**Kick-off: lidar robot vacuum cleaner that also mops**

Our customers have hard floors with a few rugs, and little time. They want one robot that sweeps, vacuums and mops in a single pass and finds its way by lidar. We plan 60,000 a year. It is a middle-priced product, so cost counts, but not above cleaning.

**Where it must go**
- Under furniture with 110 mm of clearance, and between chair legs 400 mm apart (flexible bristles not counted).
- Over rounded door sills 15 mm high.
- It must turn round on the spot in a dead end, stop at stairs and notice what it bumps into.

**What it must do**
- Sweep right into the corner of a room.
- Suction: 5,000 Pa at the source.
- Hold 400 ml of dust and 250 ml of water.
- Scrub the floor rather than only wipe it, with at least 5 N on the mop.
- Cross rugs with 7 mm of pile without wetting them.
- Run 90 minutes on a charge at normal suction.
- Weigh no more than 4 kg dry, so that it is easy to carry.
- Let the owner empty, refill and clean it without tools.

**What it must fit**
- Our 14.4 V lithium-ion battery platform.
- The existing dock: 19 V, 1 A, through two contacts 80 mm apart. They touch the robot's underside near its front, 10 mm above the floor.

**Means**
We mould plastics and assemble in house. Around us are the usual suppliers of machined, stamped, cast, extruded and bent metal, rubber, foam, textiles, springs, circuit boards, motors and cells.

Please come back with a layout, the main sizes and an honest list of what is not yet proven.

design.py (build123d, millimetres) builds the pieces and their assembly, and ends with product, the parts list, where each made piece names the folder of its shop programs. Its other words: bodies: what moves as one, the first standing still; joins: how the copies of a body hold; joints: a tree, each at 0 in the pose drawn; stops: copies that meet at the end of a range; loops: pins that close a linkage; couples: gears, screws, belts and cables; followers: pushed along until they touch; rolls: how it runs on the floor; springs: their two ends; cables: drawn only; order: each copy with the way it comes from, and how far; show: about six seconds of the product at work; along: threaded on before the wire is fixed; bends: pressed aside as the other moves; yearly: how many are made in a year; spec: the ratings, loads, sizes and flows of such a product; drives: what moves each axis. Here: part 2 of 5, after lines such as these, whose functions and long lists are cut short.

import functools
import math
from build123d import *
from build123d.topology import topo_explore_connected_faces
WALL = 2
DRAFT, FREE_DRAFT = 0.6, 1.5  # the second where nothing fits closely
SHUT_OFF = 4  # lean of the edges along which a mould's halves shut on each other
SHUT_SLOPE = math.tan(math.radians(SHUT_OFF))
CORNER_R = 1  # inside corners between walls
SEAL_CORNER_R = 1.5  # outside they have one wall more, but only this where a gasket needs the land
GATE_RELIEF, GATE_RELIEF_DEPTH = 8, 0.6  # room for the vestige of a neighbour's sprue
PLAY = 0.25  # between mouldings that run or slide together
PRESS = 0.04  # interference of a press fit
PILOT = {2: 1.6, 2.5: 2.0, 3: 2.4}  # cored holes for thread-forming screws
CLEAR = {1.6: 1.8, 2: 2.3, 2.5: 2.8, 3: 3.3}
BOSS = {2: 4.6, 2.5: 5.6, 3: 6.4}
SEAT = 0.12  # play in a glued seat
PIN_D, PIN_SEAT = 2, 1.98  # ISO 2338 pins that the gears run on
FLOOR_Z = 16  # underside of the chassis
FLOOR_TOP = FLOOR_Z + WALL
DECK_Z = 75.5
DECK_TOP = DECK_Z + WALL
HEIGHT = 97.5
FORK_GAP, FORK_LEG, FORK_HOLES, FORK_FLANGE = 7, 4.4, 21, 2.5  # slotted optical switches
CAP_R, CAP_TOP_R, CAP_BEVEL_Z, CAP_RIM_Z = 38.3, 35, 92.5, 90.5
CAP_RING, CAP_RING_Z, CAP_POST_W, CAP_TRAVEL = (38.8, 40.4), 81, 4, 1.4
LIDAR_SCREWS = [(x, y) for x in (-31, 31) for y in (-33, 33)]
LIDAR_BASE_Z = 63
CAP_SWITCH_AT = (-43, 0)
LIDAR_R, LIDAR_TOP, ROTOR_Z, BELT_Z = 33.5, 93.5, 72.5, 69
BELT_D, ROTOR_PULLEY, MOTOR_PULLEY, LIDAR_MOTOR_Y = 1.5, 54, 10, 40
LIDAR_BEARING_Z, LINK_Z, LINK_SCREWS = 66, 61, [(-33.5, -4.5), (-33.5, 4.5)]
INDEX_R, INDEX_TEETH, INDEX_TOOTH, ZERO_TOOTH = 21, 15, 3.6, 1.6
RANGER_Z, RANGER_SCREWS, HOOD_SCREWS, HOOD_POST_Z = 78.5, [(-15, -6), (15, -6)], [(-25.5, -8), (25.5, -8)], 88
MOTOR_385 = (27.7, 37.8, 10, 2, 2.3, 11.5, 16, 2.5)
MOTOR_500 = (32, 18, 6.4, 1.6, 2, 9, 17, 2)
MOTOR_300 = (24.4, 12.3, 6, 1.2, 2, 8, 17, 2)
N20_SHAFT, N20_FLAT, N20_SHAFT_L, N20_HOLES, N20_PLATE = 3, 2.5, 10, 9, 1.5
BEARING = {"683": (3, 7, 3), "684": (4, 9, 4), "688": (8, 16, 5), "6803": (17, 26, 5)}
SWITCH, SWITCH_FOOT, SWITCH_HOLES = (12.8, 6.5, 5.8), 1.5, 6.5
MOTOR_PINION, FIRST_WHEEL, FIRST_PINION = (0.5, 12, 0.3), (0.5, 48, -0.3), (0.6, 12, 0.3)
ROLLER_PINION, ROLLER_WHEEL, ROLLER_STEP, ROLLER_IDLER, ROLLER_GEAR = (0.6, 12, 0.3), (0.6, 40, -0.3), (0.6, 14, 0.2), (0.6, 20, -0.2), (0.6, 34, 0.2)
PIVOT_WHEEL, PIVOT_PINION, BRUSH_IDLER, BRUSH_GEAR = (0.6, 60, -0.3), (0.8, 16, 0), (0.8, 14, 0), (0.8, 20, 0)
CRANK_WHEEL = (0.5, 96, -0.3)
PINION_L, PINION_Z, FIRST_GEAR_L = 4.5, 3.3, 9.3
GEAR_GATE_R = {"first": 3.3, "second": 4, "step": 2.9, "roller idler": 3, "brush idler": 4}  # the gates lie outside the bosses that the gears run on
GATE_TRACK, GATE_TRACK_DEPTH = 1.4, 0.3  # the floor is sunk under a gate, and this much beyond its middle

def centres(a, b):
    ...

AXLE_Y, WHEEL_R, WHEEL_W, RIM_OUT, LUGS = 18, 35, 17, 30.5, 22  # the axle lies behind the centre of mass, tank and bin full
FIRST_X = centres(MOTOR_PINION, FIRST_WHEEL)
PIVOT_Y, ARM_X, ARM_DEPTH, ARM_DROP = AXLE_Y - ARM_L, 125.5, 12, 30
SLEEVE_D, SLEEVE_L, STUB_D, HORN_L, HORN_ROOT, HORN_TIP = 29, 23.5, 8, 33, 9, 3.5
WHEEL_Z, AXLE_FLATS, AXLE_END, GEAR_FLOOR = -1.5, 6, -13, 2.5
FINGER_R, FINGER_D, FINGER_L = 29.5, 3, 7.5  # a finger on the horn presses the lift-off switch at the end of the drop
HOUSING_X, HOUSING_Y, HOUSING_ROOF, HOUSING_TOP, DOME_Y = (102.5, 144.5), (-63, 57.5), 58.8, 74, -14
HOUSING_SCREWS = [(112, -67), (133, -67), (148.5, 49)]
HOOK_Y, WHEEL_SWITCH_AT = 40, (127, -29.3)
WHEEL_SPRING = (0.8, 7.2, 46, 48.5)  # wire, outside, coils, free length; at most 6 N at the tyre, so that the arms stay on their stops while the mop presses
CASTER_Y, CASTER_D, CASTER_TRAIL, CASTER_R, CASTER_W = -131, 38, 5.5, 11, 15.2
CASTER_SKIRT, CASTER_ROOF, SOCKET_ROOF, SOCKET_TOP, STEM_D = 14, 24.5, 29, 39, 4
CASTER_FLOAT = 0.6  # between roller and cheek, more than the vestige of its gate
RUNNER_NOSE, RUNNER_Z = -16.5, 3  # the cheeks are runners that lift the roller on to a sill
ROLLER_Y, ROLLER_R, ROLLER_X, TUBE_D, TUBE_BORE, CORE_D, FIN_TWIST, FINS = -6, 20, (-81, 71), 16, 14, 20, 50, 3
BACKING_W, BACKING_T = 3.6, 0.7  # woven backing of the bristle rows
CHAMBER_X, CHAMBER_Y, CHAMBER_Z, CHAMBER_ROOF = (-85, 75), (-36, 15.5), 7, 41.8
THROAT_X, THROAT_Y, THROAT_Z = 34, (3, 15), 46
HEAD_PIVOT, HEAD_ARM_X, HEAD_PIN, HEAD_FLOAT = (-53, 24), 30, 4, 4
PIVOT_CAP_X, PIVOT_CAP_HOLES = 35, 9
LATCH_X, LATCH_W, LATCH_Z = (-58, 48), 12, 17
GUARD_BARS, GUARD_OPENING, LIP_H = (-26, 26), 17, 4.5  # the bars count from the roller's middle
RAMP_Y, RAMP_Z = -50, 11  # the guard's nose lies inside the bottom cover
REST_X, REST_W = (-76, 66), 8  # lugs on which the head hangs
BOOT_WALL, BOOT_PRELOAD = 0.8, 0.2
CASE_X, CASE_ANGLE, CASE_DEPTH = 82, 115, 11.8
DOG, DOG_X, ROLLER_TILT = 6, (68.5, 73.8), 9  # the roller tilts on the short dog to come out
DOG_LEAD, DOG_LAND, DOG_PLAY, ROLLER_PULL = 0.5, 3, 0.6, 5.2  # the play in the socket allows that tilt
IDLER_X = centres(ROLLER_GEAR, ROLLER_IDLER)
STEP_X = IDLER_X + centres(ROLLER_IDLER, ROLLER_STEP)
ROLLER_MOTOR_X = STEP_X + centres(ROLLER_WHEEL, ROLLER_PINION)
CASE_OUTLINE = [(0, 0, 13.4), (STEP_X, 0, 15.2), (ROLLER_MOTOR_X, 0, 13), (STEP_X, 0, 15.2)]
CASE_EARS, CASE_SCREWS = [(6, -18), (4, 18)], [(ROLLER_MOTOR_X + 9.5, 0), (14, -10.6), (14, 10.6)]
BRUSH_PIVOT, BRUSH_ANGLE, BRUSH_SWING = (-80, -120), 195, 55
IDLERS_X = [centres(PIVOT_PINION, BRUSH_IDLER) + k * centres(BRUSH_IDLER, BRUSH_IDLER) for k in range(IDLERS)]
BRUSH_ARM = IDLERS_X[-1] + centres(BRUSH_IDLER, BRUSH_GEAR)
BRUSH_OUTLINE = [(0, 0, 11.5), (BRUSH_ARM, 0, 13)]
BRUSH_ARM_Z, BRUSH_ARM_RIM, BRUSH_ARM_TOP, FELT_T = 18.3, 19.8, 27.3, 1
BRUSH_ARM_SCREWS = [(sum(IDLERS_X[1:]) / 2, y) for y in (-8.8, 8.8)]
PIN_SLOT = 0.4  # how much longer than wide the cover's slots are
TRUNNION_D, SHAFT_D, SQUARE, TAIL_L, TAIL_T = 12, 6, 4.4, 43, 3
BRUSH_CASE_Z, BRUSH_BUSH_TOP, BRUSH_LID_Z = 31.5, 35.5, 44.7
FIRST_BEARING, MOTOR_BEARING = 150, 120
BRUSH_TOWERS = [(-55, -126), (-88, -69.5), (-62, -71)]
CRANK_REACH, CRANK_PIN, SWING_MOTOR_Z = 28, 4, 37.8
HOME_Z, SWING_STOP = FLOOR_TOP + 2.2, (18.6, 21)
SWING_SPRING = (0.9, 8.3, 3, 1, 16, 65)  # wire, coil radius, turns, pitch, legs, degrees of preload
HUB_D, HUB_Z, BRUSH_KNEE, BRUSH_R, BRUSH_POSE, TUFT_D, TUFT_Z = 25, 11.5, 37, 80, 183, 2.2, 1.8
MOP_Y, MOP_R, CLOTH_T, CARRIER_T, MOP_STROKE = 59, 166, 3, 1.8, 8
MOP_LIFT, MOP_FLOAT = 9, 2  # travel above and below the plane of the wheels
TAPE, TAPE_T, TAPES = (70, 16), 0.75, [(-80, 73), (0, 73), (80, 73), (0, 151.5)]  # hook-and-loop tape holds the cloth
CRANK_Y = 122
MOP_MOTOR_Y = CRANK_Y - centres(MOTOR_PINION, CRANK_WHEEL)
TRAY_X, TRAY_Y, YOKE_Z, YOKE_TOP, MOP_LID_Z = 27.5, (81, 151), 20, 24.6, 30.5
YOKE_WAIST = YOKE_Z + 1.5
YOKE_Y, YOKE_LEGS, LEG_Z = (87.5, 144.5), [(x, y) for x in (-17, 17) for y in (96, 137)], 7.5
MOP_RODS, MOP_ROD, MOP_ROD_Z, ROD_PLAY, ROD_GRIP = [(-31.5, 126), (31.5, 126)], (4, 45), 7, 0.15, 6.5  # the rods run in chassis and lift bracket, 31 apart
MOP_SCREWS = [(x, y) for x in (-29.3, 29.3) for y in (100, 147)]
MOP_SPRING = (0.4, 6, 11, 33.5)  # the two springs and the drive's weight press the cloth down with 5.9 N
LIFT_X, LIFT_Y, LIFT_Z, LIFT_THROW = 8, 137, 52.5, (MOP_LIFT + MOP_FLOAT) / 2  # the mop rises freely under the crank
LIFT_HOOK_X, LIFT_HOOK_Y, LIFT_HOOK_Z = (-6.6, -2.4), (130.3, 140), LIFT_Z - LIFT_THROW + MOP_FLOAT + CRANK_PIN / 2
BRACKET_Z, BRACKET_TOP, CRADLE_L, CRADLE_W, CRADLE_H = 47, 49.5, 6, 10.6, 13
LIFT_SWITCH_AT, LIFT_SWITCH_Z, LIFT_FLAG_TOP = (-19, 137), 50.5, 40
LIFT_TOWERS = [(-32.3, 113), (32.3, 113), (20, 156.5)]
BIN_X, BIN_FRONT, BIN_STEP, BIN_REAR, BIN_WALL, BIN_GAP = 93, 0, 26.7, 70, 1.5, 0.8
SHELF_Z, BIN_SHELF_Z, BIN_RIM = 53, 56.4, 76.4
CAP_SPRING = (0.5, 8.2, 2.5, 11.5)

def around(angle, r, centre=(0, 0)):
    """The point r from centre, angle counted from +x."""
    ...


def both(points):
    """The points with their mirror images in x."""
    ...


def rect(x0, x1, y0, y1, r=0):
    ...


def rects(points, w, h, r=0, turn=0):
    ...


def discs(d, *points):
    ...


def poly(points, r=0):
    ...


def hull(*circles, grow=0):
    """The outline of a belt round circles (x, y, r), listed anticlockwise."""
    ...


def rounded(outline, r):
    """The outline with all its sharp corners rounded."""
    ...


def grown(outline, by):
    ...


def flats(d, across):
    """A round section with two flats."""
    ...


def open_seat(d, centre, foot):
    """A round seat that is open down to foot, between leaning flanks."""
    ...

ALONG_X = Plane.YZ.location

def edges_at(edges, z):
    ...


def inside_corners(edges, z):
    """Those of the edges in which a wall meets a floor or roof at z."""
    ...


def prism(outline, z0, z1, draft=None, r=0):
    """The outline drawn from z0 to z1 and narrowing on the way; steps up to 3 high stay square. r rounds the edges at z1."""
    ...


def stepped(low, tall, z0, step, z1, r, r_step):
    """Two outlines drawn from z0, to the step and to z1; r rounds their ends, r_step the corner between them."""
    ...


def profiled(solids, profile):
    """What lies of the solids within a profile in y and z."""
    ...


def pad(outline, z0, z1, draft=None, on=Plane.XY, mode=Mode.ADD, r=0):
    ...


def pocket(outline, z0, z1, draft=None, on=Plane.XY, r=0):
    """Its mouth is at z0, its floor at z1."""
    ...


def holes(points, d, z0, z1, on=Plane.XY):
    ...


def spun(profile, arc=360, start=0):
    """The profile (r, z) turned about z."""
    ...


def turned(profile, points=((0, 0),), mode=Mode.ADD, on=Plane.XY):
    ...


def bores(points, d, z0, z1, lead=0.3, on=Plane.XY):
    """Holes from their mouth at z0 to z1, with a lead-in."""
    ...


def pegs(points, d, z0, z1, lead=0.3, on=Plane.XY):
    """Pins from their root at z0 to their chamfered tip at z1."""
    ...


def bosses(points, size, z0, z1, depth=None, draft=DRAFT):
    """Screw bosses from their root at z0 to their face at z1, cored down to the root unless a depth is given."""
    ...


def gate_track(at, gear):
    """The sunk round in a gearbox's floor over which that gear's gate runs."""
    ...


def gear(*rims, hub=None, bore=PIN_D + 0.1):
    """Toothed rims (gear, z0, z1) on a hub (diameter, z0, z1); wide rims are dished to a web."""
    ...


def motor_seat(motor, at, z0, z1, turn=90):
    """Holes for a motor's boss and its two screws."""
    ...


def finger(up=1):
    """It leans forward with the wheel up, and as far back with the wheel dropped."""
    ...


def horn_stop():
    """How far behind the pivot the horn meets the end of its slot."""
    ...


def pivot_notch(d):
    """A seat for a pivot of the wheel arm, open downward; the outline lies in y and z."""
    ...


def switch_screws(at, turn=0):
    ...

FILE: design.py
@functools.cache
def make_left_housing():
    (x0, x1), (y0, y1), horn_x, spring_z = HOUSING_X, HOUSING_Y, ARM_X + ARM_DEPTH, WHEEL_R + HORN_L
    finger_y, window = PIVOT_Y + finger()[0], FINGER_D / 2 + 1.5
    with BuildPart() as housing:
        add(stepped(rect(x0, x1, y0, y1, 4), rect(x0, ARM_X + 3.5, DOME_Y, y1, 4), FLOOR_TOP, HOUSING_ROOF + WALL, HOUSING_TOP, CORNER_R + WALL, CORNER_R))
        inside = rect(x0 + WALL, x1 - WALL, y0 + WALL, y1 - WALL, 2), rect(x0 + WALL, ARM_X + 1.5, DOME_Y + WALL, y1 - WALL, 2)
        add(stepped(*inside, FLOOR_TOP, HOUSING_ROOF, HOUSING_TOP - WALL, CORNER_R, CORNER_R), mode=Mode.SUBTRACT)
        pocket(pivot_notch(SLEEVE_D + 0.2), x0 - 1, x0 + 3, 0, Plane.YZ)
        pocket(pivot_notch(STUB_D + PLAY), x1 - 3, x1 + 1, 0, Plane.YZ)
        pocket(rect(horn_x - 0.4, horn_x + WALL + 0.4, finger_y - window, PIVOT_Y + horn_stop()), HOUSING_ROOF, HOUSING_ROOF + WALL)
        pocket(rect(horn_x - FINGER_L - 1, horn_x, finger_y - window, finger_y + window), HOUSING_ROOF, HOUSING_ROOF + WALL)  # the finger passes here as the housing goes on
        pad(rect(horn_x - 0.2, horn_x + WALL + 0.2, HOOK_Y, HOOK_Y + 11), HOUSING_ROOF + WALL, spring_z + 2)
        pocket(rect(horn_x - 1, horn_x + 3, HOOK_Y + 3.5, HOOK_Y + 5.5), spring_z + 2, spring_z - 0.5)  # the spring's hook drops in here
        webs = [(x, y + 3.4, 90) for x, y in HOUSING_SCREWS[:2]] + [(HOUSING_SCREWS[2][0] - 3.6, HOUSING_SCREWS[2][1] - 1, 15)]
        pad(discs(BOSS[3], *HOUSING_SCREWS) + rects(webs, 3.4, 2.4), FLOOR_TOP, FLOOR_TOP + 9)
        bores(HOUSING_SCREWS, PILOT[3], FLOOR_TOP, FLOOR_TOP + 7.5)
        pad(discs(BOSS[2], *switch_screws(WHEEL_SWITCH_AT)), HOUSING_ROOF, HOUSING_ROOF - 3)
        bores(switch_screws(WHEEL_SWITCH_AT), PILOT[2], HOUSING_ROOF + WALL, HOUSING_ROOF - 3)
    return housing.part


def make_right_housing():
    left = make_left_housing()
    with BuildPart() as housing:
        mirror(left, Plane.YZ)
    return housing.part


def coil(spring, length):
    wire, outside = spring[:2]
    with BuildPart() as tube:
        pad(discs(outside) - discs(outside - 2 * wire), 0, length, 0)
    return tube.part


WHEEL_SPRING_Y = PIVOT_Y + HORN_TIP + 0.7
WHEEL_SPRING_L = HOOK_Y - WHEEL_SPRING_Y
MOP_SPRING_L = BRACKET_Z - MOP_LID_Z
CAP_SPRING_L = DECK_Z - 1.8 - LIDAR_BASE_Z - WALL


def make_wheel_spring():
    return coil(WHEEL_SPRING, WHEEL_SPRING_L)


def make_mop_spring():
    return coil(MOP_SPRING, MOP_SPRING_L)


def make_cap_spring():
    return coil(CAP_SPRING, CAP_SPRING_L)


# Caster


def make_caster_fork():
    with BuildPart() as fork:
        pad(discs(CASTER_D), CASTER_SKIRT, CASTER_ROOF + WALL)
        fillet(fork.edges().group_by(Axis.Z)[-1], 2)
        cheeks = rects(both([(CASTER_W / 2 + CASTER_FLOAT + 1.2, 0)]), 2.4, 40)
        for bay in (discs(CASTER_D - 3.2) - cheeks).faces():
            pocket(rounded(bay, 1.5), CASTER_SKIRT, CASTER_ROOF, r=CORNER_R)
        cheek = poly([(RUNNER_NOSE, CASTER_ROOF), (RUNNER_NOSE, CASTER_SKIRT), (0, RUNNER_Z), (CASTER_TRAIL + 2, RUNNER_Z), (12, CASTER_SKIRT - 2), (13, CASTER_ROOF)])
        add(profiled(prism(cheeks & discs(CASTER_D - 1.6), CASTER_SKIRT, 0), cheek))
        holes([(CASTER_TRAIL, CASTER_R)], 3 - PRESS, -12, 12, Plane.YZ)
        pad(discs(8), CASTER_ROOF + WALL, SOCKET_ROOF)
        pad(discs(32) - discs(29), CASTER_ROOF + WALL, SOCKET_ROOF - 0.3)  # takes a knock off the stem
        bores([(0, 0)], STEM_D - PRESS, CASTER_ROOF, SOCKET_ROOF)
    return fork.part


def make_caster_roller():
    half = CASTER_W / 2
    with BuildPart() as roller:
        with BuildSketch(Plane.XZ):
            with BuildLine():
                ThreePointArc((CASTER_R, 0), (CASTER_R - 0.6, half / 2), (CASTER_R - 1.9, half - 0.5))
                Polyline((CASTER_R - 1.9, half - 0.5), (CASTER_R - 3.6, half - 0.5), (CASTER_R - 3.8, 1), (3.5, 1), (3.3, half), (1.58, half), (1.58, 0), (CASTER_R, 0))
            make_face()
        revolve(axis=Axis.Z)
        fillet(inside_corners(roller.edges(), 1), CORNER_R)
        mirror(about=Plane.XY)
    return roller.part


def stem_profile(groove=0):
    r, top, at = STEM_D / 2, SOCKET_TOP + 2.8, SOCKET_TOP + 0.2
    cut = [(r, at), (groove / 2, at), (groove / 2, at + 0.65), (r, at + 0.65)] if groove else []
    return [(0, CASTER_ROOF - 1.3), (3.2, CASTER_ROOF - 1.3), (3.5, CASTER_ROOF - 1), (3.5, CASTER_ROOF), (r, CASTER_ROOF), *cut, (r, top - 0.4), (r - 0.4, top), (0, top)]


def make_caster_stem():
    with BuildPart() as stem:
        turned(stem_profile(3.2))  # knurled where it stands in the fork
    return stem.part


# Cleaning head

ROLLER_L, ROLLER_MID = ROLLER_X[1] - ROLLER_X[0], sum(ROLLER_X) / 2
FIN_L, BRISTLE_L = ROLLER_L - 4, ROLLER_L - 8
END_CAP_X = CHAMBER_X[0] + 2 * PLAY
LIP_Y = ROLLER_Y + GUARD_OPENING + 1
BOOT_TOP = SHELF_Z + BOOT_PRELOAD  # its lip presses on the bin well
BOOT_FOLD = (THROAT_Z + BOOT_TOP) / 2


def case_point(at):
    """A point of the gear case in y and z."""
    y, z = around(CASE_ANGLE, at[0], (ROLLER_Y, ROLLER_R))
    return around(CASE_ANGLE + 90, at[1], (y, z))


def chamber(wall):
    """The roller's chamber and its flared throat: the room inside, or the outside with a wall."""
    (x0, x1), (y0, y1), roof = CHAMBER_X, CHAMBER_Y, CHAMBER_ROOF + wall
    plan = prism(rect(x0 - wall, x1 + wall, y0 - wall, y1 + wall, 1 + wall), CHAMBER_Z, THROAT_Z)[0]
    section = rounded(poly([(y0 - 9, -20), (y1 + 9, -20), (y1 + 9 + wall, 21 + wall), (6 + wall / 2, roof), (-20 - wall / 2, roof), (y0 - 9 - wall, 21 + wall / 2)]), 9 + wall)
    flare = poly([(-66 - wall, 20), (66 + wall, 20), (THROAT_X + wall, THROAT_Z - 2.5 + wall / 2), (THROAT_X + wall - 0.1, THROAT_Z), (-THROAT_X - wall + 0.1, THROAT_Z), (-THROAT_X - wall, THROAT_Z - 2.5 + wall / 2)])
    throat = prism(flare, 0, -30, 0)[0].moved(Plane.XZ.location).intersect(prism(rect(-90, 90, THROAT_Y[0] - 0.3 - wall, 40), 20, THROAT_Z)[0]).solid()
    body = plan.intersect(prism(section, -100, 100, 0)[0].moved(Plane.YZ.location).fuse(throat)).solid()
    ends = [edge for edge in body.edges() if (edge @ 0.5).Z > ROLLER_R + 8 and not x0 + 1 < (edge @ 0.5).X < x1 - 1]
    flanks = [edge for edge in body.edges() if (edge @ 0.5).Y > y1 - 1 and ROLLER_R + 15 < (edge @ 0.5).Z < THROAT_Z - 0.1]
    return body.fillet(CORNER_R + wall, ends if wall else ends + flanks)


def end_cap_notch(grow=0):
    return open_seat(12.2 + 2 * grow, (ROLLER_Y, ROLLER_R), CHAMBER_Z)


def arm_root_y(z):
    """The leaning face in which the head's arms leave their roots."""
    return CHAMBER_Y[0] - 3.3 - 2.7 * (z - CHAMBER_Z) / (FLOOR_TOP - CHAMBER_Z)


def rest_blocks(reach, top):
    """Blocks with leaning flanks behind the chamber, which are REST_W wide and end at reach where they pass the chassis floor."""
    spread, y = (FLOOR_TOP - CHAMBER_Z) * SHUT_SLOPE, CHAMBER_Y[1]
    return prism(Sketch() + [rect(x - REST_W / 2 - spread, x + REST_W / 2 + spread, y + 0.5, y + reach + spread) for x in REST_X], CHAMBER_Z, top, SHUT_OFF)


def make_head_housing():
    (x0, x1), (y0, y1), (pivot_y, pivot_z) = CHAMBER_X, CHAMBER_Y, HEAD_PIVOT
    ears = [case_point(p) for p in CASE_EARS]
    with BuildPart() as housing:
        add(chamber(WALL))
        pad(rects([(x, y) for x in LATCH_X for y in (y0 - 2.2, y1 + 2.2)], LATCH_W, 2.6), CHAMBER_Z, LATCH_Z)  # ledges for the guard's latches
        arm = poly([(y0 - 1, CHAMBER_Z), *[(arm_root_y(z), z) for z in (CHAMBER_Z, FLOOR_TOP)], (pivot_y + 5, FLOOR_TOP), (pivot_y - 3, pivot_z - 3), (pivot_y - 3.5, pivot_z), (pivot_y - 3, pivot_z + 3), (y0 - 1, pivot_z + 3)])
        for side in -1, 1:
            blade = rect(side * HEAD_ARM_X - 1.5, side * HEAD_ARM_X + 1.5, -70, y0)
            shape = prism(arm, -50, 50, 0)[0].moved(Plane.YZ.location)
            add([prism(blade, pivot_z, z, 1)[0].intersect(shape).solid() for z in (CHAMBER_Z, pivot_z + 3)])
            pegs([HEAD_PIVOT], HEAD_PIN, side * HEAD_ARM_X, side * (PIVOT_CAP_X + 3), on=Plane.YZ)
        root = poly([(y0 - 1, CHAMBER_Z), *[(arm_root_y(z), z) for z in (CHAMBER_Z, pivot_z)], (y0 - 1, pivot_z)])
        add(profiled(prism(rects(both([(HEAD_ARM_X, y0)]), 3.8, 20), CHAMBER_Z, pivot_z), root))
        pad(discs(BOSS[2.5], *ears), x1 + 1, CASE_X, on=Plane.YZ)
        pad(rect(-62, -50, 1, 4), CHAMBER_ROOF + 1, SHELF_Z - 3.9)  # meets the bin well at the top of the float
        lug = poly([(y1 + u, z) for u, z in ((1, CHAMBER_Z), (2.2, CHAMBER_Z), (2.5, FLOOR_TOP), (6.5, FLOOR_TOP), (6.5, FLOOR_TOP + WALL), (1, FLOOR_TOP + WALL))])
        add(profiled(rest_blocks(8, FLOOR_TOP + WALL), lug))  # they lie on the chassis at the bottom of the float
        add(chamber(0), mode=Mode.SUBTRACT)
        bores(ears, PILOT[2.5], CASE_X, x1 - 1, on=Plane.YZ)
        holes([(ROLLER_Y, ROLLER_R)], 12.3, x1 - 1, x1 + 3, Plane.YZ)
        pocket(end_cap_notch(), x0 - 3, x0 + 1, 0, Plane.YZ)
    return housing.part


def latch_windows(reach=3.8):
    """They run from under the chamber's walls to the latches; reach counts from the walls' inner faces."""
    inside = WALL - 0.2
    return rects([(x, y + out * (inside + reach) / 2) for x in LATCH_X for y, out in zip(CHAMBER_Y, (-1, 1))], LATCH_W - 1, reach - inside)


RAMP_X, RAMP_FOOT = (CHAMBER_X[0] + 1, CHAMBER_X[1] - 1.5), CHAMBER_Y[0] - 4.5


def make_roller_guard():
    (x0, x1), (y0, y1), under = CHAMBER_X, CHAMBER_Y, CHAMBER_Z - WALL
    bays = [(x0 + 2 + (x1 - x0 - 2) * k / 3, x0 + (x1 - x0 - 2) * (k + 1) / 3) for k in range(3)]
    with BuildPart() as guard:
        pad(rect(x0 - WALL - 0.5, x1 + WALL, y0 - 5.3, y1 + 5.3, 3), under, CHAMBER_Z)
        chamfer(guard.edges().group_by(Axis.Z)[0], 0.8)
        pad(poly([(RAMP_FOOT, under), (RAMP_FOOT, CHAMBER_Z), (RAMP_Y, RAMP_Z + WALL), (RAMP_Y, RAMP_Z)]), *RAMP_X, 0, Plane.YZ)  # the ramp rides over sills and rug edges
        pocket(rect(x0 + 2, x1 - 2, ROLLER_Y - GUARD_OPENING, ROLLER_Y + GUARD_OPENING, 2), under, CHAMBER_Z, 3)
        pocket(Sketch() + [rect(a + 2, b - 2, y0 + 1, y0 + 5, 1.5) for a, b in bays], under, CHAMBER_Z)  # the suction slot ahead of the roller
        pad(rect(x0 + 1, x1 - 1, y0 + 5.6, y0 + 7.2), CHAMBER_Z, 20)  # baffle between slot and roller
        fillet(edges_at(guard.edges(Select.LAST), CHAMBER_Z).sort_by(Axis.Y)[-1], CORNER_R)
        pad(rects([(ROLLER_MID + x, ROLLER_Y) for x in GUARD_BARS], 1.6, 2 * GUARD_OPENING + 2), under, CHAMBER_Z)  # bars keep cords and fringes out
        pad(rect(x0 + 4, x1 - 4, LIP_Y, LIP_Y + 1.4), under, under - 2)  # the lip is stuck to this rib
        add(profiled(prism(rect(x0 - WALL, x0, y0, y1), CHAMBER_Z, ROLLER_R - 6.1), end_cap_notch(-0.3)))  # holds the end cap up
        for y, out in (y0, -1), (y1, 1):
            hook = poly([(y + out * u, z) for u, z in ((3.8, CHAMBER_Z), (5.2, CHAMBER_Z), (5, LATCH_Z + 3.5), (4, LATCH_Z + 3.5), (2.8, LATCH_Z + 1.1), (2.8, LATCH_Z + 0.7), (3.7, LATCH_Z - 0.2))])  # a ramp of 45 degrees lets go under a firm pull
            add(profiled(prism(rects([(x, y) for x in LATCH_X], LATCH_W - 1, 20), CHAMBER_Z, LATCH_Z + 4, SHUT_OFF), hook))
        pocket(latch_windows(), CHAMBER_Z, under, -SHUT_OFF)
    return guard.part


def lip_outline():
    return rects([(0, 0)], CHAMBER_X[1] - CHAMBER_X[0] - 9, LIP_H, 0.5)


def flat_piece(outline, thickness):
    with BuildPart() as piece:
        pad(outline, 0, thickness, 0)
    return piece.part


def make_guard_lip():
    return flat_piece(lip_outline(), 1)


def make_pivot_cap():
    with BuildPart() as cap:
        pad(rects([(0, 0)], 6, PIVOT_CAP_HOLES + 6, 2.5), 0, 1.8)
        holes([(0, s * PIVOT_CAP_HOLES / 2) for s in (-1, 1)], CLEAR[2], 0, 1.8)
    return cap.part


def case_outline(grow=0):
    return hull(*CASE_OUTLINE[:2], grow=grow) + hull(*CASE_OUTLINE[1:3], grow=grow)


def make_roller_case():
    pins = [(IDLER_X, 0), (STEP_X, 0)]
    with BuildPart() as case:
        pad(case_outline(), 0, CASE_DEPTH)
        pad(discs(7.5, *CASE_EARS) + rects([(x, y * 0.8) for x, y in CASE_EARS], 7.5, 7.2), 0, WALL)
        pocket(case_outline(-1.6) - discs(BOSS[2] + 0.6, *CASE_SCREWS), CASE_DEPTH, WALL, r=CORNER_R)
        motor_seat(MOTOR_385, (ROLLER_MOTOR_X, 0), 0, WALL)
        pad(discs(12), 0, CHAMBER_X[1] - CASE_X)  # bush, and pilot in the housing
        fillet(inside_corners(case.edges(Select.LAST), 0), CORNER_R)
        bores([(0, 0)], 8.2, WALL, CHAMBER_X[1] - CASE_X)
        gate_track(pins[0], "roller idler")
        gate_track(pins[1], "step")
        pad(discs(3.8, *pins), WALL - GATE_TRACK_DEPTH, GEAR_FLOOR - 0.1)
        pad(discs(4.6, pins[0]), 0, -2.2)
        pad(discs(3.3, pins[1]), 0, -1)
        bores(pins[:1], PIN_SEAT, GEAR_FLOOR - 0.1, -0.9)
        bores(pins[1:], PIN_SEAT, GEAR_FLOOR - 0.1, 0)
        bores(CASE_SCREWS, PILOT[2], CASE_DEPTH, CASE_DEPTH - 7.5)
        holes(CASE_EARS, CLEAR[2.5], 0, WALL)
    return case.part


def make_roller_case_cover():
    with BuildPart() as cover:
        pad(case_outline(), 0, 1.8)
        pad(rects([(IDLER_X - 3.8, 0)], 1.4, 6), 0, 7.45 - CASE_DEPTH, FREE_DRAFT)  # keeps the idler on its pin
        pad(discs(4.6, (STEP_X, 0)), 1.8, 3.3)
        bores([(STEP_X, 0)], PIN_D + 0.05, 0, 2.3)
        bores([(0, 0)], 6.2, 0, 1.8)
        holes(CASE_SCREWS, CLEAR[2], 0, 1.8)
    return cover.part


def make_roller_pinion():
    with BuildPart() as pinion:
        gear((ROLLER_PINION, 0, PINION_L), bore=MOTOR_385[4] - PRESS)
    return pinion.part


def make_roller_step_gear():
    with BuildPart() as wheel:
        gear((ROLLER_STEP, 0, 5.2), (ROLLER_WHEEL, 5.2, 8.3), hub=(5, 8.3, 9.1))
    return wheel.part


def make_roller_idler():
    with BuildPart() as wheel:
        gear((ROLLER_IDLER, 0, 4.8), bore=None)
        pocket(discs(7.4) - discs(4.6), 4.8, 2.4)
        holes([(0, 0)], PIN_D + 0.1, 0, 4.8)
    return wheel.part


def make_roller_gear():
    tip, journal = (x - CASE_X for x in DOG_X)
    with BuildPart() as wheel:
        gear((ROLLER_GEAR, GEAR_FLOOR, 7.3), hub=(11, WALL + 0.1, GEAR_FLOOR), bore=None)
        pocket(discs(16), 7.3, 4.7)
        pad(discs(8.1), WALL + 0.1, journal, 0.8)
        pad(rects([(0, 0)], DOG, DOG, 1), journal, tip)
        chamfer(wheel.edges().group_by(Axis.Z)[0], 0.5)
        pad(discs(7.8), 4.7, CASE_DEPTH - 0.2, FREE_DRAFT)
        pegs([(0, 0)], 6, CASE_DEPTH - 0.2, CASE_DEPTH + 1.8)
        pocket(discs(3.9), CASE_DEPTH + 1.8, tip + WALL, 0.8)
    return wheel.part


def make_roller_tube():
    with BuildPart() as tube:
        pad(discs(TUBE_D) - discs(TUBE_BORE), -ROLLER_L / 2, ROLLER_L / 2, 0, Plane.YZ)
    return tube.part


def chevron(section, length):
    """The section twisted from the roller's middle toward both ends, so that it sweeps dirt inward."""
    half = Solid.extrude_linear_with_rotation(section.face(), (0, 0, 0), (0, 0, length / 2), FIN_TWIST)
    return half.fuse(half.mirror(Plane.XY)).moved(ALONG_X)


def bar_gaps():
    for x in GUARD_BARS:
        pocket(discs(50) - discs(CORE_D + 3), x - 1.5, x + 1.5, 0, Plane.YZ)


def bristle_strip():
    """A row of tufts on its backing, as it lies on the floor; free, the tufts are 1 longer"""
    back, face, tip = TUBE_D / 2 - 0.8, TUBE_D / 2 + BACKING_T, ROLLER_R - 0.1
    side = [(back, BACKING_W / 2), (face, BACKING_W / 2), (face, 1), (tip, 1.6)]
    return chevron(poly(side + [(r, -w) for r, w in side[::-1]]), BRISTLE_L)


ROW_TURNS = [360 * (k + 0.5) / FINS for k in range(FINS)]


def make_roller_fins():
    fin = poly([(CORE_D / 2 - 1, -1), (ROLLER_R - 0.5, -0.6), (ROLLER_R - 0.5, 0.6), (CORE_D / 2 - 1, 1)])
    with BuildPart() as fins:
        pad(discs(CORE_D) - discs(TUBE_D), -ROLLER_L / 2, ROLLER_L / 2, 0, Plane.YZ)
        add([chevron(fin, FIN_L).rotate(Axis.X, 360 * k / FINS) for k in range(FINS)])
        add([bristle_strip().rotate(Axis.X, turn) for turn in ROW_TURNS], mode=Mode.SUBTRACT)  # T-slots: their lips close over the backing, which is glued to the tube
        bar_gaps()
    return fins.part


def make_bristle_row():
    with BuildPart() as row:
        add(bristle_strip())
        holes([(0, 0)], TUBE_D, -ROLLER_L, ROLLER_L, Plane.YZ)
        bar_gaps()
    return row.part


def roller_plug(floor=0):
    pad(discs(CORE_D), 0, WALL)
    pad(discs(TUBE_BORE - SEAT), 0, -8)
    pocket(discs(TUBE_BORE - 3.6), -8, floor)


def make_drive_plug():
    floor = WALL - DOG_LEAD - DOG_LAND
    with BuildPart() as plug:
        roller_plug(floor)
        pocket(rects([(0, 0)], DOG + DOG_PLAY, DOG + DOG_PLAY, 1), WALL, floor)  # the land behind the lead-in grips the dog
        chamfer(plug.faces().sort_by(Axis.Z)[-1].inner_wires()[0].edges(), 0.3, DOG_LEAD, reference=plug.faces().sort_by(Axis.Z)[-1])
    return plug.part


def make_idle_plug():
    with BuildPart() as plug:
        roller_plug()
        pad(discs(4.2), WALL, ROLLER_X[0] - END_CAP_X)
        pegs([(0, 0)], BEARING["683"][0] - SEAT / 2, ROLLER_X[0] - END_CAP_X, ROLLER_X[0] - END_CAP_X + BEARING["683"][2])
    return plug.part


def make_end_cap():
    """The roller's idle bearing sits in it; z = 0 is the inner face of the housing's wall."""
    _, outside, width = BEARING["683"]
    with BuildPart() as cap:
        pad(discs(16), -1, 0, FREE_DRAFT)
        pad(discs(12), 0, 3)
        pad(discs(10), 3, 4.6, FREE_DRAFT)
        bores([(0, 0)], outside + SEAT, -1, width)
        holes([(0, 0)], 5.4, width, width + 0.5)
    return cap.part


def throat_outline(grow=0):
    return rect(-THROAT_X - grow, THROAT_X + grow, THROAT_Y[0] - grow, THROAT_Y[1] + grow, 1.5 + grow)


def make_throat_boot():
    """A bellows of one fold, whose flanks lie at 45 degrees."""
    fold = WALL + BOOT_FOLD - THROAT_Z
    with BuildPart() as boot:
        for end in THROAT_Z, BOOT_TOP:
            pad(throat_outline(fold), BOOT_FOLD, end, 45)
        for end in THROAT_Z + BOOT_WALL, BOOT_TOP:
            pocket(throat_outline(fold - BOOT_WALL * math.sqrt(2)), BOOT_FOLD, end, 45)
        pocket(throat_outline(), THROAT_Z, THROAT_Z + BOOT_WALL)
    return boot.part


# Side brush

BRUSH_HUB = around(BRUSH_ANGLE, BRUSH_ARM, BRUSH_PIVOT)
BRUSH_FIRST = around(FIRST_BEARING, centres(FIRST_PINION, PIVOT_WHEEL), BRUSH_PIVOT)
BRUSH_MOTOR = around(MOTOR_BEARING, FIRST_X, BRUSH_FIRST)
CRANK_BEARING = BRUSH_ANGLE - 90 - BRUSH_SWING / 2
SWING_MOTOR = around(CRANK_BEARING, CRANK_REACH, BRUSH_PIVOT)
CRANK_R = CRANK_REACH * math.sin(math.radians(BRUSH_SWING / 2))
CRANK_TURN = 180 + BRUSH_SWING
BRUSH_LID_SCREWS = [around(245, 16.6, BRUSH_FIRST), around(25, 22.7, BRUSH_PIVOT), around(62, 19, BRUSH_MOTOR)]
HOME_ANGLE = BRUSH_ANGLE - 90 - BRUSH_SWING
HOME_SWITCH = around(HOME_ANGLE - 90, CRANK_PIN / 2 + TAIL_T + 6.1, around(HOME_ANGLE, 22, BRUSH_PIVOT))
SPRING_PEG = (SWING_SPRING[4] - 2.5, SWING_SPRING[1] + SWING_SPRING[0] / 2 + 1.3)


def brush_sweep(grow):
    """The ground that the brush arm covers as it swings."""
    ends = [around(a, BRUSH_ARM, BRUSH_PIVOT) for a in (BRUSH_ANGLE, BRUSH_ANGLE - BRUSH_SWING)]
    fan = poly([BRUSH_PIVOT, *[around(a, 100, BRUSH_PIVOT) for a in (BRUSH_ANGLE, BRUSH_ANGLE - BRUSH_SWING)]])
    tip = BRUSH_OUTLINE[1][2]
    return (discs(2 * (BRUSH_ARM + tip + grow), BRUSH_PIVOT) & fan) + [hull((*BRUSH_PIVOT, BRUSH_OUTLINE[0][2]), (*end, tip), grow=grow) for end in ends]

def make_brush_arm():
    roof, pins = BRUSH_ARM_TOP - WALL, [(x, 0) for x in (*IDLERS_X, BRUSH_ARM)]
    with BuildPart() as arm:
        pad(hull(*BRUSH_OUTLINE), BRUSH_ARM_RIM, BRUSH_ARM_TOP, 1)
        fillet(arm.edges().group_by(Axis.Z)[-1], 1.8)
        pad(Pos(-CRANK_PIN / 2, 0) * poly([(0, -8), (-TAIL_T, -8), (-TAIL_T, -30), (-WALL, -TAIL_L), (0, -TAIL_L)], 0.6), BRUSH_ARM_RIM, BRUSH_ARM_RIM + 4.5)  # the tail that the crank pushes
        pocket(hull(*BRUSH_OUTLINE, grow=-1.6) - discs(BOSS[2], *BRUSH_ARM_SCREWS), BRUSH_ARM_RIM, roof, FREE_DRAFT, r=CORNER_R)
        pad(discs(4.6, *pins), roof, roof - 0.3)
        pad(discs(4.6, pins[-1]), roof, roof - 1.1)  # the last pin stands in this seat alone
        bores(pins[:-1], PIN_D - PRESS, roof - 0.3, BRUSH_ARM_TOP - 1, 0.2)
        bores(pins[-1:], PIN_D - PRESS, roof - 1.1, BRUSH_ARM_TOP - 1, 0.2)
        bores(BRUSH_ARM_SCREWS, PILOT[2], BRUSH_ARM_RIM, roof + 0.5)
        pad(discs(TRUNNION_D + 1.4), BRUSH_ARM_TOP, BRUSH_CASE_Z - 0.1, 1)
        pad(discs(TRUNNION_D + 0.05), BRUSH_CASE_Z - 0.1, BRUSH_BUSH_TOP - 0.2, 0.8)
        pocket(discs(SHAFT_D + 2.6), roof, BRUSH_CASE_Z, 1)
        pocket(discs(SHAFT_D + 0.28), BRUSH_CASE_Z, BRUSH_BUSH_TOP, 0.8)
        pegs([SPRING_PEG], 2.6, BRUSH_ARM_TOP - 1, BRUSH_ARM_TOP + 1.8)
        pad(rect(SWING_STOP[0], SWING_STOP[1] + 2, -2.6, 0), BRUSH_ARM_TOP, BRUSH_ARM_TOP + 3)  # ends the outward swing
    return arm.part


def make_brush_arm_cover():
    pins, seat = [(x, 0) for x in IDLERS_X], PIN_D + 0.05
    with BuildPart() as cover:
        pad(hull(*BRUSH_OUTLINE), BRUSH_ARM_Z, BRUSH_ARM_RIM)
        pad(discs(4.4, *pins), BRUSH_ARM_Z, BRUSH_ARM_Z - 1.1)  # caps keep the gear pins in
        bores(pins[:1], seat, BRUSH_ARM_RIM, BRUSH_ARM_Z - 0.1, 0.2)
        for x, y in pins[1:]:  # the first pin places the cover; the others stand in slots along the arm, whose flanks take the tooth forces
            slot = hull((x - PIN_SLOT / 2, y, seat / 2), (x + PIN_SLOT / 2, y, seat / 2))
            pocket(slot, BRUSH_ARM_RIM, BRUSH_ARM_Z - 0.1)
            pocket(grown(slot, 0.2), BRUSH_ARM_RIM, BRUSH_ARM_RIM - 0.2, 45)
        bores([(0, 0), (BRUSH_ARM, 0)], SHAFT_D + 0.7, BRUSH_ARM_RIM, BRUSH_ARM_Z, 0.2)
        holes(BRUSH_ARM_SCREWS, CLEAR[2], BRUSH_ARM_Z, BRUSH_ARM_RIM)
    return cover.part


BRUSH_TEETH = BRUSH_ARM_RIM + 0.1, BRUSH_ARM_TOP - WALL - 0.4
HUB_TOP = BRUSH_ARM_Z - FELT_T  # the felt only touches the hub: it keeps hair out and does not brake


def make_pivot_pinion():
    top = BRUSH_BUSH_TOP + 0.1
    with BuildPart() as pinion:
        gear((PIVOT_PINION, BRUSH_TEETH[0], BRUSH_TEETH[1] + 0.3), hub=(SHAFT_D + 0.5, BRUSH_ARM_Z + 0.1, BRUSH_TEETH[0]), bore=None)
        pad(discs(SHAFT_D + 0.8), BRUSH_TEETH[1], BRUSH_CASE_Z - 0.3)
        pad(discs(SHAFT_D), BRUSH_CASE_Z - 0.3, top, 0)
        pad(flats(SHAFT_D, SQUARE), top, top + 2.4)
        pocket(discs(3.8), BRUSH_ARM_Z, BRUSH_CASE_Z - 1)
        bores([(0, 0)], PILOT[2], top + 2.4, BRUSH_CASE_Z - 1)
    return pinion.part


def make_pivot_wheel():
    with BuildPart() as wheel:
        gear((PIVOT_WHEEL, 0.4, 3.5), hub=(TRUNNION_D + 4, 0, 0.4), bore=CLEAR[2])
        pocket(flats(SHAFT_D + 0.1, SQUARE + 0.1), 0, 2.4)
    return wheel.part


def make_brush_idler():
    low, high = BRUSH_TEETH
    with BuildPart() as wheel:
        gear((BRUSH_IDLER, low, high))
        pocket(discs(6.8) - discs(4.4), high, low + 2.2)
    return wheel.part


def make_brush_gear():
    low, high = BRUSH_TEETH
    with BuildPart() as wheel:
        gear((BRUSH_GEAR, low, high), hub=(SHAFT_D + 0.5, HUB_TOP, low), bore=None)
        pocket(discs(10.8) - discs(5.4), high, low + 2.2)
        pocket(discs(6), high, high - 0.8)
        pad(rects([(0, 0)], SQUARE, SQUARE, 0.6), HUB_TOP, HUB_TOP - 3)
        bores([(0, 0)], PIN_D + 0.1, high - 0.8, low + 2.2, 0.2)
        bores([(0, 0)], PILOT[2], HUB_TOP - 3, low + 1, 0.2)
    return wheel.part


def felt_outline():
    return discs(16) - discs(SHAFT_D + 0.6)


def make_felt_washer():
    return flat_piece(felt_outline(), FELT_T)


def tuft_solid():
    return spun([(0, BRUSH_KNEE + 0.5), (TUFT_D / 2, BRUSH_KNEE + 0.5), (TUFT_D / 2, BRUSH_KNEE + 6), (TUFT_Z, BRUSH_R), (0, BRUSH_R)]).moved(Location((0, 0, TUFT_Z)) * ALONG_X)


def make_tuft():
    with BuildPart() as tuft:
        add(tuft_solid())
    return tuft.part


def brush_line():
    """The middle of a brush arm in r and z."""
    return [(HUB_D / 2 - 3, HUB_Z + 1.6), (BRUSH_KNEE, TUFT_Z), (BRUSH_KNEE + 5, TUFT_Z)]


def make_side_brush():
    top, r = HUB_TOP, HUB_D / 2
    with BuildLine(Plane.XZ) as line:
        FilletPolyline(*brush_line(), radius=4)
    finger = Solid.sweep(Face(Wire.make_circle(1.75, Plane(line.wire() @ 0, z_dir=line.wire() % 0))), line.wire())
    with BuildPart() as brush:
        turned([(3.4, HUB_Z), (r - 1.2, HUB_Z), (r, HUB_Z + 1.2), (r - 0.1, top - 1.2), (r - 1.8, top), (r - 3.6, top), (r - 3.8, HUB_Z + 2.4), (6.2, HUB_Z + 2.4), (6, top), (0, top), (0, HUB_Z + 1.6), (3.3, HUB_Z + 1.6)])
        add([finger.rotate(Axis.Z, 120 * k) for k in range(3)])
        add([tuft_solid().rotate(Axis.Z, 120 * k) for k in range(3)], mode=Mode.SUBTRACT)
        pocket(rects([(0, 0)], SQUARE + 0.05, SQUARE + 0.05, 0.6), top, top - 3)
        holes([(0, 0)], CLEAR[2], HUB_Z, top)
    return brush.part


def brush_chamber(grow=0):
    return discs(2 * (21 + grow), BRUSH_PIVOT) + hull((*BRUSH_FIRST, 15), (*BRUSH_MOTOR, 13.5), grow=grow)


def brush_lid_lugs():
    return discs(BOSS[2] + 0.6, *BRUSH_LID_SCREWS) + rects([(*around(62, 15.5, BRUSH_MOTOR), 62)], 6, 2.4)


def n20_seat(at, turn, z0, z1):
    holes([at], 4.2, z0, z1)
    holes([around(turn + a, N20_HOLES / 2, at) for a in (0, 180)], CLEAR[1.6], z0, z1)


def make_brush_case():
    floor, turn = BRUSH_CASE_Z + WALL, CRANK_BEARING + 90
    peg = around(BRUSH_ANGLE + 90, SPRING_PEG[1], around(BRUSH_ANGLE, -SPRING_PEG[0], BRUSH_PIVOT))
    first, second, third = BRUSH_TOWERS
    with BuildPart() as case:
        pad(hull((*second, 4), (*BRUSH_MOTOR, 11), (*BRUSH_PIVOT, 19), (*first, 4), (*third, 4)), BRUSH_CASE_Z, floor)
        pad(brush_chamber() + brush_lid_lugs(), BRUSH_CASE_Z, BRUSH_LID_Z)
        pad(rects([SWING_MOTOR], 17, 15, 2.5, turn), floor, SWING_MOTOR_Z)
        pocket(brush_chamber(-1.6) - discs(BOSS[2] + 0.6, *BRUSH_LID_SCREWS), BRUSH_LID_Z, floor, r=CORNER_R)
        pocket(rects([SWING_MOTOR], 13.6, 10, 1.5, turn), BRUSH_CASE_Z, SWING_MOTOR_Z - N20_PLATE)
        n20_seat(SWING_MOTOR, turn, SWING_MOTOR_Z - N20_PLATE, SWING_MOTOR_Z)
        pad(discs(TRUNNION_D + 4, BRUSH_PIVOT), floor, BRUSH_BUSH_TOP)
        bores([BRUSH_PIVOT], TRUNNION_D + 0.2, BRUSH_CASE_Z, BRUSH_BUSH_TOP)
        pad(discs(4.6, BRUSH_FIRST), floor, BRUSH_LID_Z - FIRST_GEAR_L - 0.3)
        bores([BRUSH_FIRST], PIN_SEAT, BRUSH_LID_Z - FIRST_GEAR_L - 0.3, BRUSH_CASE_Z + 1, 0.2)
        bores(BRUSH_LID_SCREWS, PILOT[2], BRUSH_LID_Z, BRUSH_LID_Z - 7.5)
        holes(BRUSH_TOWERS, CLEAR[2.5], BRUSH_CASE_Z, floor)
        pegs([peg], 2.6, BRUSH_CASE_Z, BRUSH_CASE_Z - 2)
        pad(Pos(*BRUSH_PIVOT) * Rot(0, 0, BRUSH_ANGLE) * rect(SWING_STOP[0], SWING_STOP[1] - 0.5, 0.05, 4), BRUSH_CASE_Z, BRUSH_CASE_Z - 3)  # the arm's stop
    return case.part


def make_brush_case_lid():
    with BuildPart() as lid:
        pad(brush_chamber() + brush_lid_lugs(), BRUSH_LID_Z, BRUSH_LID_Z + WALL)
        motor_seat(MOTOR_500, BRUSH_MOTOR, BRUSH_LID_Z, BRUSH_LID_Z + WALL, MOTOR_BEARING - 90)
        pocket(discs(2 * (GEAR_GATE_R["first"] + GATE_TRACK), BRUSH_FIRST) - discs(4.6, BRUSH_FIRST), BRUSH_LID_Z, BRUSH_LID_Z + GATE_RELIEF_DEPTH)  # the first gear's gate runs in this track
        bores([BRUSH_FIRST], PIN_D + 0.05, BRUSH_LID_Z, BRUSH_LID_Z + WALL)
        holes(BRUSH_LID_SCREWS, CLEAR[2], BRUSH_LID_Z, BRUSH_LID_Z + WALL)
    return lid.part


def crank(throw, pin_length):
    """A crank for the D shaft of an N20 gear motor, whose face is z = 0."""
    with BuildPart() as lever:
        pad(hull((0, 0, 3), (throw, 0, CRANK_PIN / 2 + 0.6)), N20_SHAFT_L - WALL, N20_SHAFT_L)
        pad(discs(5.6), N20_SHAFT_L - WALL, 3.4)
        pad(discs(CRANK_PIN, (throw, 0)), N20_SHAFT_L, N20_SHAFT_L + pin_length)
        pocket(discs(N20_SHAFT - PRESS) & rect(-3, 3, -3, N20_FLAT - N20_SHAFT / 2), 3, N20_SHAFT_L, 0)
    return lever.part


def make_swing_crank():
    return crank(CRANK_R, 6.8)


def make_lift_crank():
    return crank(LIFT_THROW, LIFT_X - N20_SHAFT_L - LIFT_HOOK_X[0] - 0.4)


def make_swing_spring():
    wire, r, turns, pitch, leg, _ = SWING_SPRING
    helix = Edge.make_helix(pitch, pitch * turns, r).rotate(Axis.Z, 90)
    path = [Edge.make_line(helix @ 0 - (helix % 0) * leg, helix @ 0), helix, Edge.make_line(helix @ 1, helix @ 1 + (helix % 1) * leg)]
    with BuildPart() as spring:
        add([Solid.sweep(Face(Wire.make_circle(wire / 2, Plane(edge @ 0, z_dir=edge % 0))), Wire([edge]), is_frenet=True) for edge in path])
    return spring.part


# Mop


def tray_outline(grow=0):
    return rect(-TRAY_X - grow, TRAY_X + grow, TRAY_Y[0] - grow, TRAY_Y[1] + grow, 3.5 + grow)


def leg_slots():
    return rects(YOKE_LEGS, BOSS[2.5] + 1.6, BOSS[2.5] + 1.6 + MOP_STROKE + 1, 3)


def make_mop_frame():
    """The tray sinks into an opening of the chassis; its ears end that travel."""
    ears = Sketch() + [hull((math.copysign(TRAY_X - 3, x), y, 4), (x, y, 4)) for x, y in MOP_RODS]
    with BuildPart() as frame:
        pad(tray_outline(), MOP_LID_Z, FLOOR_TOP, r=CORNER_R + 1.8)
        pad(ears + discs(BOSS[2] + 0.6, *MOP_SCREWS), MOP_LID_Z, FLOOR_TOP + MOP_FLOAT)
        pocket(tray_outline(-1.8), MOP_LID_Z, YOKE_Z, r=CORNER_R)
        pocket(leg_slots(), FLOOR_TOP, YOKE_Z)
        bores(MOP_RODS, MOP_ROD[0] - 2 * PRESS, FLOOR_TOP + MOP_FLOAT, MOP_LID_Z)
        pocket(discs(MOP_ROD[0] + 0.15, *MOP_RODS), FLOOR_TOP + MOP_FLOAT, MOP_LID_Z - ROD_GRIP)
        bores(MOP_SCREWS, PILOT[2], MOP_LID_Z, MOP_LID_Z - 7.5)
    return frame.part


def make_mop_frame_lid():
    top, (_, outside, width), (web, lip) = MOP_LID_Z + WALL, BEARING["688"], LIFT_HOOK_X
    with BuildPart() as lid:
        pad(tray_outline() + discs(BOSS[2] + 0.6, *MOP_SCREWS), MOP_LID_Z, top)
        hook = poly([(web - WALL - 0.2, top), (web, top), (web, LIFT_HOOK_Z), (lip, LIFT_HOOK_Z), (lip, LIFT_HOOK_Z + WALL), (web - WALL, LIFT_HOOK_Z + WALL)])
        pad(hook, -LIFT_HOOK_Y[0], -LIFT_HOOK_Y[1], 0, Plane.XZ)  # the lift crank raises it here, between the rods
        pad(rects([LIFT_SWITCH_AT], 6, 1.6), top, LIFT_FLAG_TOP)  # breaks the lift switch's beam in the upper half of the lift
        pad(rects(both([(22.5, 96.5)]), 1.6, 19) + rects(both([(22.5, 142)]), 1.6, 10), MOP_LID_Z, YOKE_TOP + 0.15)  # the yoke slides under these
        motor_seat(MOTOR_500, (0, MOP_MOTOR_Y), MOP_LID_Z, top, 0)
        pad(discs(outside + 4, (0, CRANK_Y)), top, MOP_LID_Z + 1 + width)
        bores([(0, CRANK_Y)], outside + SEAT, MOP_LID_Z + 1 + width, MOP_LID_Z + 1)
        holes([(0, CRANK_Y)], 13, MOP_LID_Z, top)
        holes(MOP_SCREWS, CLEAR[2], MOP_LID_Z, top)
    return lid.part


def make_crank_wheel():
    bore, _, width = BEARING["688"]
    low, pin = YOKE_TOP + 0.9, (MOP_STROKE / 2, 0)
    end = MOP_LID_Z + 1 + width - GATE_RELIEF_DEPTH  # the journal's gate stays clear of the washer
    with BuildPart() as wheel:
        gear((CRANK_WHEEL, low, low + 3), hub=(10.4, low + 3, MOP_LID_Z + 1), bore=None)
        pegs([(0, 0)], bore + PRESS / 2, MOP_LID_Z + 1, end)
        bores([(0, 0)], PILOT[3], end, low)
        pad(discs(5.4, pin), low, YOKE_TOP - 0.1)
        pegs([pin], BEARING["684"][0] + PRESS / 2, YOKE_TOP - 0.1, YOKE_TOP - 0.1 - BEARING["684"][2])
    return wheel.part


def make_yoke():
    half, outside = TRAY_X - 2.1, BEARING["684"][1]
    slot = rects([(0, CRANK_Y)], outside + MOP_STROKE + 3, outside + 0.2, 2)
    with BuildPart() as yoke:
        for end, r in (YOKE_TOP, 0), (YOKE_Z, CORNER_R):  # the lower edge clears the tray's corner
            pad(rect(-half, half, *YOKE_Y, 2), YOKE_WAIST, end, r=r)
        pocket(rect(-21.5, 21.5, YOKE_Y[0] + 2, YOKE_Y[1] - 2, 2) - grown(slot, 2) - discs(BOSS[2.5], *YOKE_LEGS), YOKE_TOP, YOKE_Z + WALL)
        pocket(slot, YOKE_TOP, YOKE_Z)
        bosses(YOKE_LEGS, 2.5, YOKE_Z, LEG_Z, 7.5, 1.2)
        pocket(discs(2.8, *YOKE_LEGS), YOKE_TOP, LEG_Z + 9, 1.2)
    return yoke.part


def pad_outline(grow=0):
    return rounded(discs(2 * (MOP_R + grow)) & rect(-200, 200, MOP_Y - grow, 200), 10)


def make_mop_carrier():
    plate, rib, seat = CLOTH_T + CARRIER_T, FLOOR_Z - MOP_LIFT, 2 * TAPE_T
    with BuildPart() as carrier:
        pad(pad_outline(), CLOTH_T, plate)
        pad(rects([(0, 62)], 280, 1.4) + rects([(0, 84)], 270, 1.4) + rects([(0, 118)], 200, 1.4) + rects(both([(8, 90)]), 1.4, 56), plate, rib)  # ribs, which meet the chassis at full lift
        pad(discs(9, *YOKE_LEGS), plate, LEG_Z)
        pad(rects(TAPES, TAPE[0] + 4, TAPE[1] + 4, 3), plate, plate + seat)
        pocket(rects(TAPES, TAPE[0] + 0.6, TAPE[1] + 0.6, 1.3), CLOTH_T, CLOTH_T + seat)  # the tapes lie sunk, so that the cloth bears all over
        pocket(discs(5.6, *YOKE_LEGS), CLOTH_T, LEG_Z - 1.8)
        holes(YOKE_LEGS, CLEAR[2.5], LEG_Z - 1.8, LEG_Z)
    return carrier.part


def make_cloth():
    return flat_piece(pad_outline(0.5), CLOTH_T)


def make_tape():
    return flat_piece(rects([(0, 0)], *TAPE, 1), TAPE_T)


def cradle_room():
    """The lift motor stands on edge in its cradle; this and the holes lie in y and z."""
    return rects([(LIFT_Y, LIFT_Z)], CRADLE_W, CRADLE_H + 1)


def cradle_holes():
    return discs(4.2, (LIFT_Y, LIFT_Z)) + discs(CLEAR[1.6], *[(LIFT_Y, LIFT_Z + s * N20_HOLES / 2) for s in (-1, 1)])


LIFT_SWITCH_SCREWS = [around(a, FORK_HOLES / 2, LIFT_SWITCH_AT) for a in (90, -90)]


def make_lift_bracket():
    """A bridge over the mop drive: it guides the rods, seats the springs, and carries lift motor and lift switch."""
    (left, _, tail), face = LIFT_TOWERS, LIFT_X - N20_PLATE
    front = rect(left[0] - 3.4, 3.4 - left[0], left[1] - 3.4, LIFT_Y - 6.4, 3.4) - rect(-24, 24, 100, MOP_MOTOR_Y + MOTOR_500[0] / 2 + 0.6, 1.5) - rect(-14, face, CRANK_Y - 3.4, 140, 1.5)
    rear = rect(LIFT_SWITCH_AT[0] - 3.5, tail[0] + 3.4, LIFT_Y + 6.4, LIFT_Y + 13.3, 2) + hull((tail[0], LIFT_Y + 10, 3.3), (*tail, 3.3))
    near, far = LIFT_Y - CRADLE_W / 2 - 1.7, LIFT_Y + CRADLE_W / 2 + 1.7
    cradle = poly([(face - 0.02, near), (LIFT_X + CRADLE_L, near), (LIFT_X + CRADLE_L, far), (LIFT_X + 0.2, far), (face - 0.02, far - 1.3)])  # one corner makes way for the lidar motor
    with BuildPart() as bracket:
        pad(front + rear - rects([LIFT_SWITCH_AT], 12, FORK_GAP + 2 * FORK_LEG + 0.4), BRACKET_TOP, BRACKET_Z)
        for end in LIFT_Z - CRADLE_H / 2, LIFT_Z + CRADLE_H / 2:
            pad(cradle, BRACKET_TOP, end)
        pocket(cradle_room(), LIFT_X + CRADLE_L, LIFT_X, on=Plane.YZ)
        pocket(cradle_holes(), LIFT_X, face - 1, 0, Plane.YZ)
        pad(discs(BOSS[2], *LIFT_SWITCH_SCREWS), BRACKET_Z, BRACKET_Z - 2.5)
        pad(discs(BOSS[2], *LIFT_SWITCH_SCREWS), BRACKET_TOP, LIFT_SWITCH_Z)
        bores(LIFT_SWITCH_SCREWS, PILOT[2], LIFT_SWITCH_Z, BRACKET_Z - 2.5)
        bores(MOP_RODS, MOP_ROD[0] + ROD_PLAY, BRACKET_Z, BRACKET_TOP)
        holes(LIFT_TOWERS, CLEAR[2.5], BRACKET_Z, BRACKET_TOP)
    return bracket.part


# Lidar


def make_lidar_base():
    top, motor = LIDAR_BASE_Z + WALL, (0, LIDAR_MOTOR_Y)
    bore, _, width = BEARING["6803"]
    with BuildPart() as base:
        spokes = Sketch() + [hull((0, 0, 14), (x, y, 5)) for x, y in LIDAR_SCREWS]
        pad(discs(74) + spokes + hull((0, 0, 20), (*motor, 13)) + rect(-49, -30, -9, 9, 2), LIDAR_BASE_Z, top)
        pad(discs(bore + 2.6), top, LIDAR_BEARING_Z, FREE_DRAFT)
        pegs([(0, 0)], bore - SEAT, LIDAR_BEARING_Z, LIDAR_BEARING_Z + width)
        pocket(discs(13.2), LIDAR_BEARING_Z + width, top, 0.9)
        holes([(0, 0)], 6, LIDAR_BASE_Z, top)
        motor_seat(MOTOR_300, motor, LIDAR_BASE_Z, top, 0)
        collars = [LIDAR_SCREWS[1], LIDAR_SCREWS[2]]
        pad(discs(9.2, *collars), top, DECK_Z - 1.8 - CAP_TRAVEL, 1)  # they locate the base and stop the cap
        pocket(discs(BOSS[2.5] + 0.5, *collars), DECK_Z - 1.8 - CAP_TRAVEL, top)
        holes(LIDAR_SCREWS, CLEAR[2.5], LIDAR_BASE_Z, top)
        pad(rects([CAP_SWITCH_AT], SWITCH[2] + 2.6, SWITCH[0] + 2.6, 1), top, top + 3, FREE_DRAFT)  # the cap's switch stands in this cradle
        pocket(rects([CAP_SWITCH_AT], SWITCH[2] + SEAT, SWITCH[0] + SEAT), top + 3, top)
        pocket(rects([CAP_SWITCH_AT], 2.4, SWITCH[0] - 1.2, 0.5) + rects([(-INDEX_R + 1, 0)], 11, 6, 1), LIDAR_BASE_Z, top)
        pad(discs(BOSS[2], *LINK_SCREWS), LIDAR_BASE_Z, LINK_Z)
        bores(LINK_SCREWS, PILOT[2], LINK_Z, top)
    return base.part


def belt_groove(pitch_d, rim):
    """The outside of a pulley in r and z, from below."""
    floor = (pitch_d - BELT_D) / 2
    return [(rim, BELT_Z - 2.3), (rim, BELT_Z - 1.3), (floor, BELT_Z - 0.5), (floor, BELT_Z + 0.5), (rim, BELT_Z + 1.3)]


def make_lidar_rotor():
    _, outside, width = BEARING["6803"]
    deck, rim, seat = ROTOR_Z + 1.8, ROTOR_PULLEY / 2 + 0.9, LIDAR_BEARING_Z + width
    with BuildPart() as rotor:
        turned([(6, deck), (6, ROTOR_Z), (11.5, ROTOR_Z), (11.5, seat), ((outside + SEAT) / 2, seat), ((outside + SEAT) / 2, LIDAR_BEARING_Z + 1), (outside / 2 + 0.3, LIDAR_BEARING_Z + 0.7), (outside / 2 + 1.8, LIDAR_BEARING_Z + 0.7), (outside / 2 + 2, ROTOR_Z),
                (rim - 3.2, ROTOR_Z), (rim - 3, BELT_Z - 2.3), *belt_groove(ROTOR_PULLEY, rim), (rim + 0.1, ROTOR_Z), (LIDAR_R, ROTOR_Z), (LIDAR_R, deck)])
        fillet(inside_corners(rotor.edges(), ROTOR_Z), CORNER_R)
        zero, *others = [(*around(360 * k / INDEX_TEETH, INDEX_R), 360 * k / INDEX_TEETH) for k in range(INDEX_TEETH)]
        pad(rects(others, 1.2, INDEX_TOOTH) + rects([zero], 1.2, ZERO_TOOTH), ROTOR_Z, ROTOR_Z - 3)  # teeth for the slotted sensor; the narrow one marks zero
        bosses(RANGER_SCREWS, 2, deck, RANGER_Z, RANGER_Z - ROTOR_Z)
        bosses(HOOD_SCREWS, 2, deck, HOOD_POST_Z, 7.5, 1.2)
    return rotor.part


def hood_window():
    return rect(-19, 19, 10, 40)


def make_lidar_hood():
    foot = ROTOR_Z + 1.8
    with BuildPart() as hood:
        pad(discs(2 * LIDAR_R), foot, LIDAR_TOP)
        fillet(hood.edges().group_by(Axis.Z)[-1], 1.8)
        pocket(discs(2 * LIDAR_R - 3), foot, LIDAR_TOP - 1.5, r=CORNER_R)
        pad(discs(7.4, *HOOD_SCREWS), LIDAR_TOP - 1.5, HOOD_POST_Z)
        pocket(discs(4.6, *HOOD_SCREWS), LIDAR_TOP, HOOD_POST_Z + 1.5)
        holes(HOOD_SCREWS, CLEAR[2], HOOD_POST_Z, HOOD_POST_Z + 1.5)
        pocket(hood_window(), foot, CAP_RIM_Z, SHUT_OFF)  # laser and lens look out here
    return hood.part


def make_lidar_pulley():
    rim = MOTOR_PULLEY / 2 + 0.9
    with BuildPart() as pulley:
        turned([((MOTOR_300[4] - PRESS) / 2, BELT_Z - 2.3), *belt_groove(MOTOR_PULLEY, rim), (rim, BELT_Z + 2.3), ((MOTOR_300[4] - PRESS) / 2, BELT_Z + 2.3)])
        pocket(discs(6.4) - discs(4.2), BELT_Z + 2.3, BELT_Z + 0.8)
    return pulley.part


# Bin and air path


def bin_outline(grow=0, front=BIN_FRONT):
    return rect(-BIN_X - grow, BIN_X + grow, front - grow, BIN_REAR + grow, 6 + grow)


def bin_body(grow, floor, shelf, top):
    """The outside of a stepped tub, grown from the bin's."""
    tub = stepped(bin_outline(grow), bin_outline(grow, BIN_STEP), DECK_TOP, shelf, floor, SEAL_CORNER_R, CORNER_R)
    return tub.cut(prism(rect(-200, 200, -200, 200), top, HEIGHT, 0)[0])
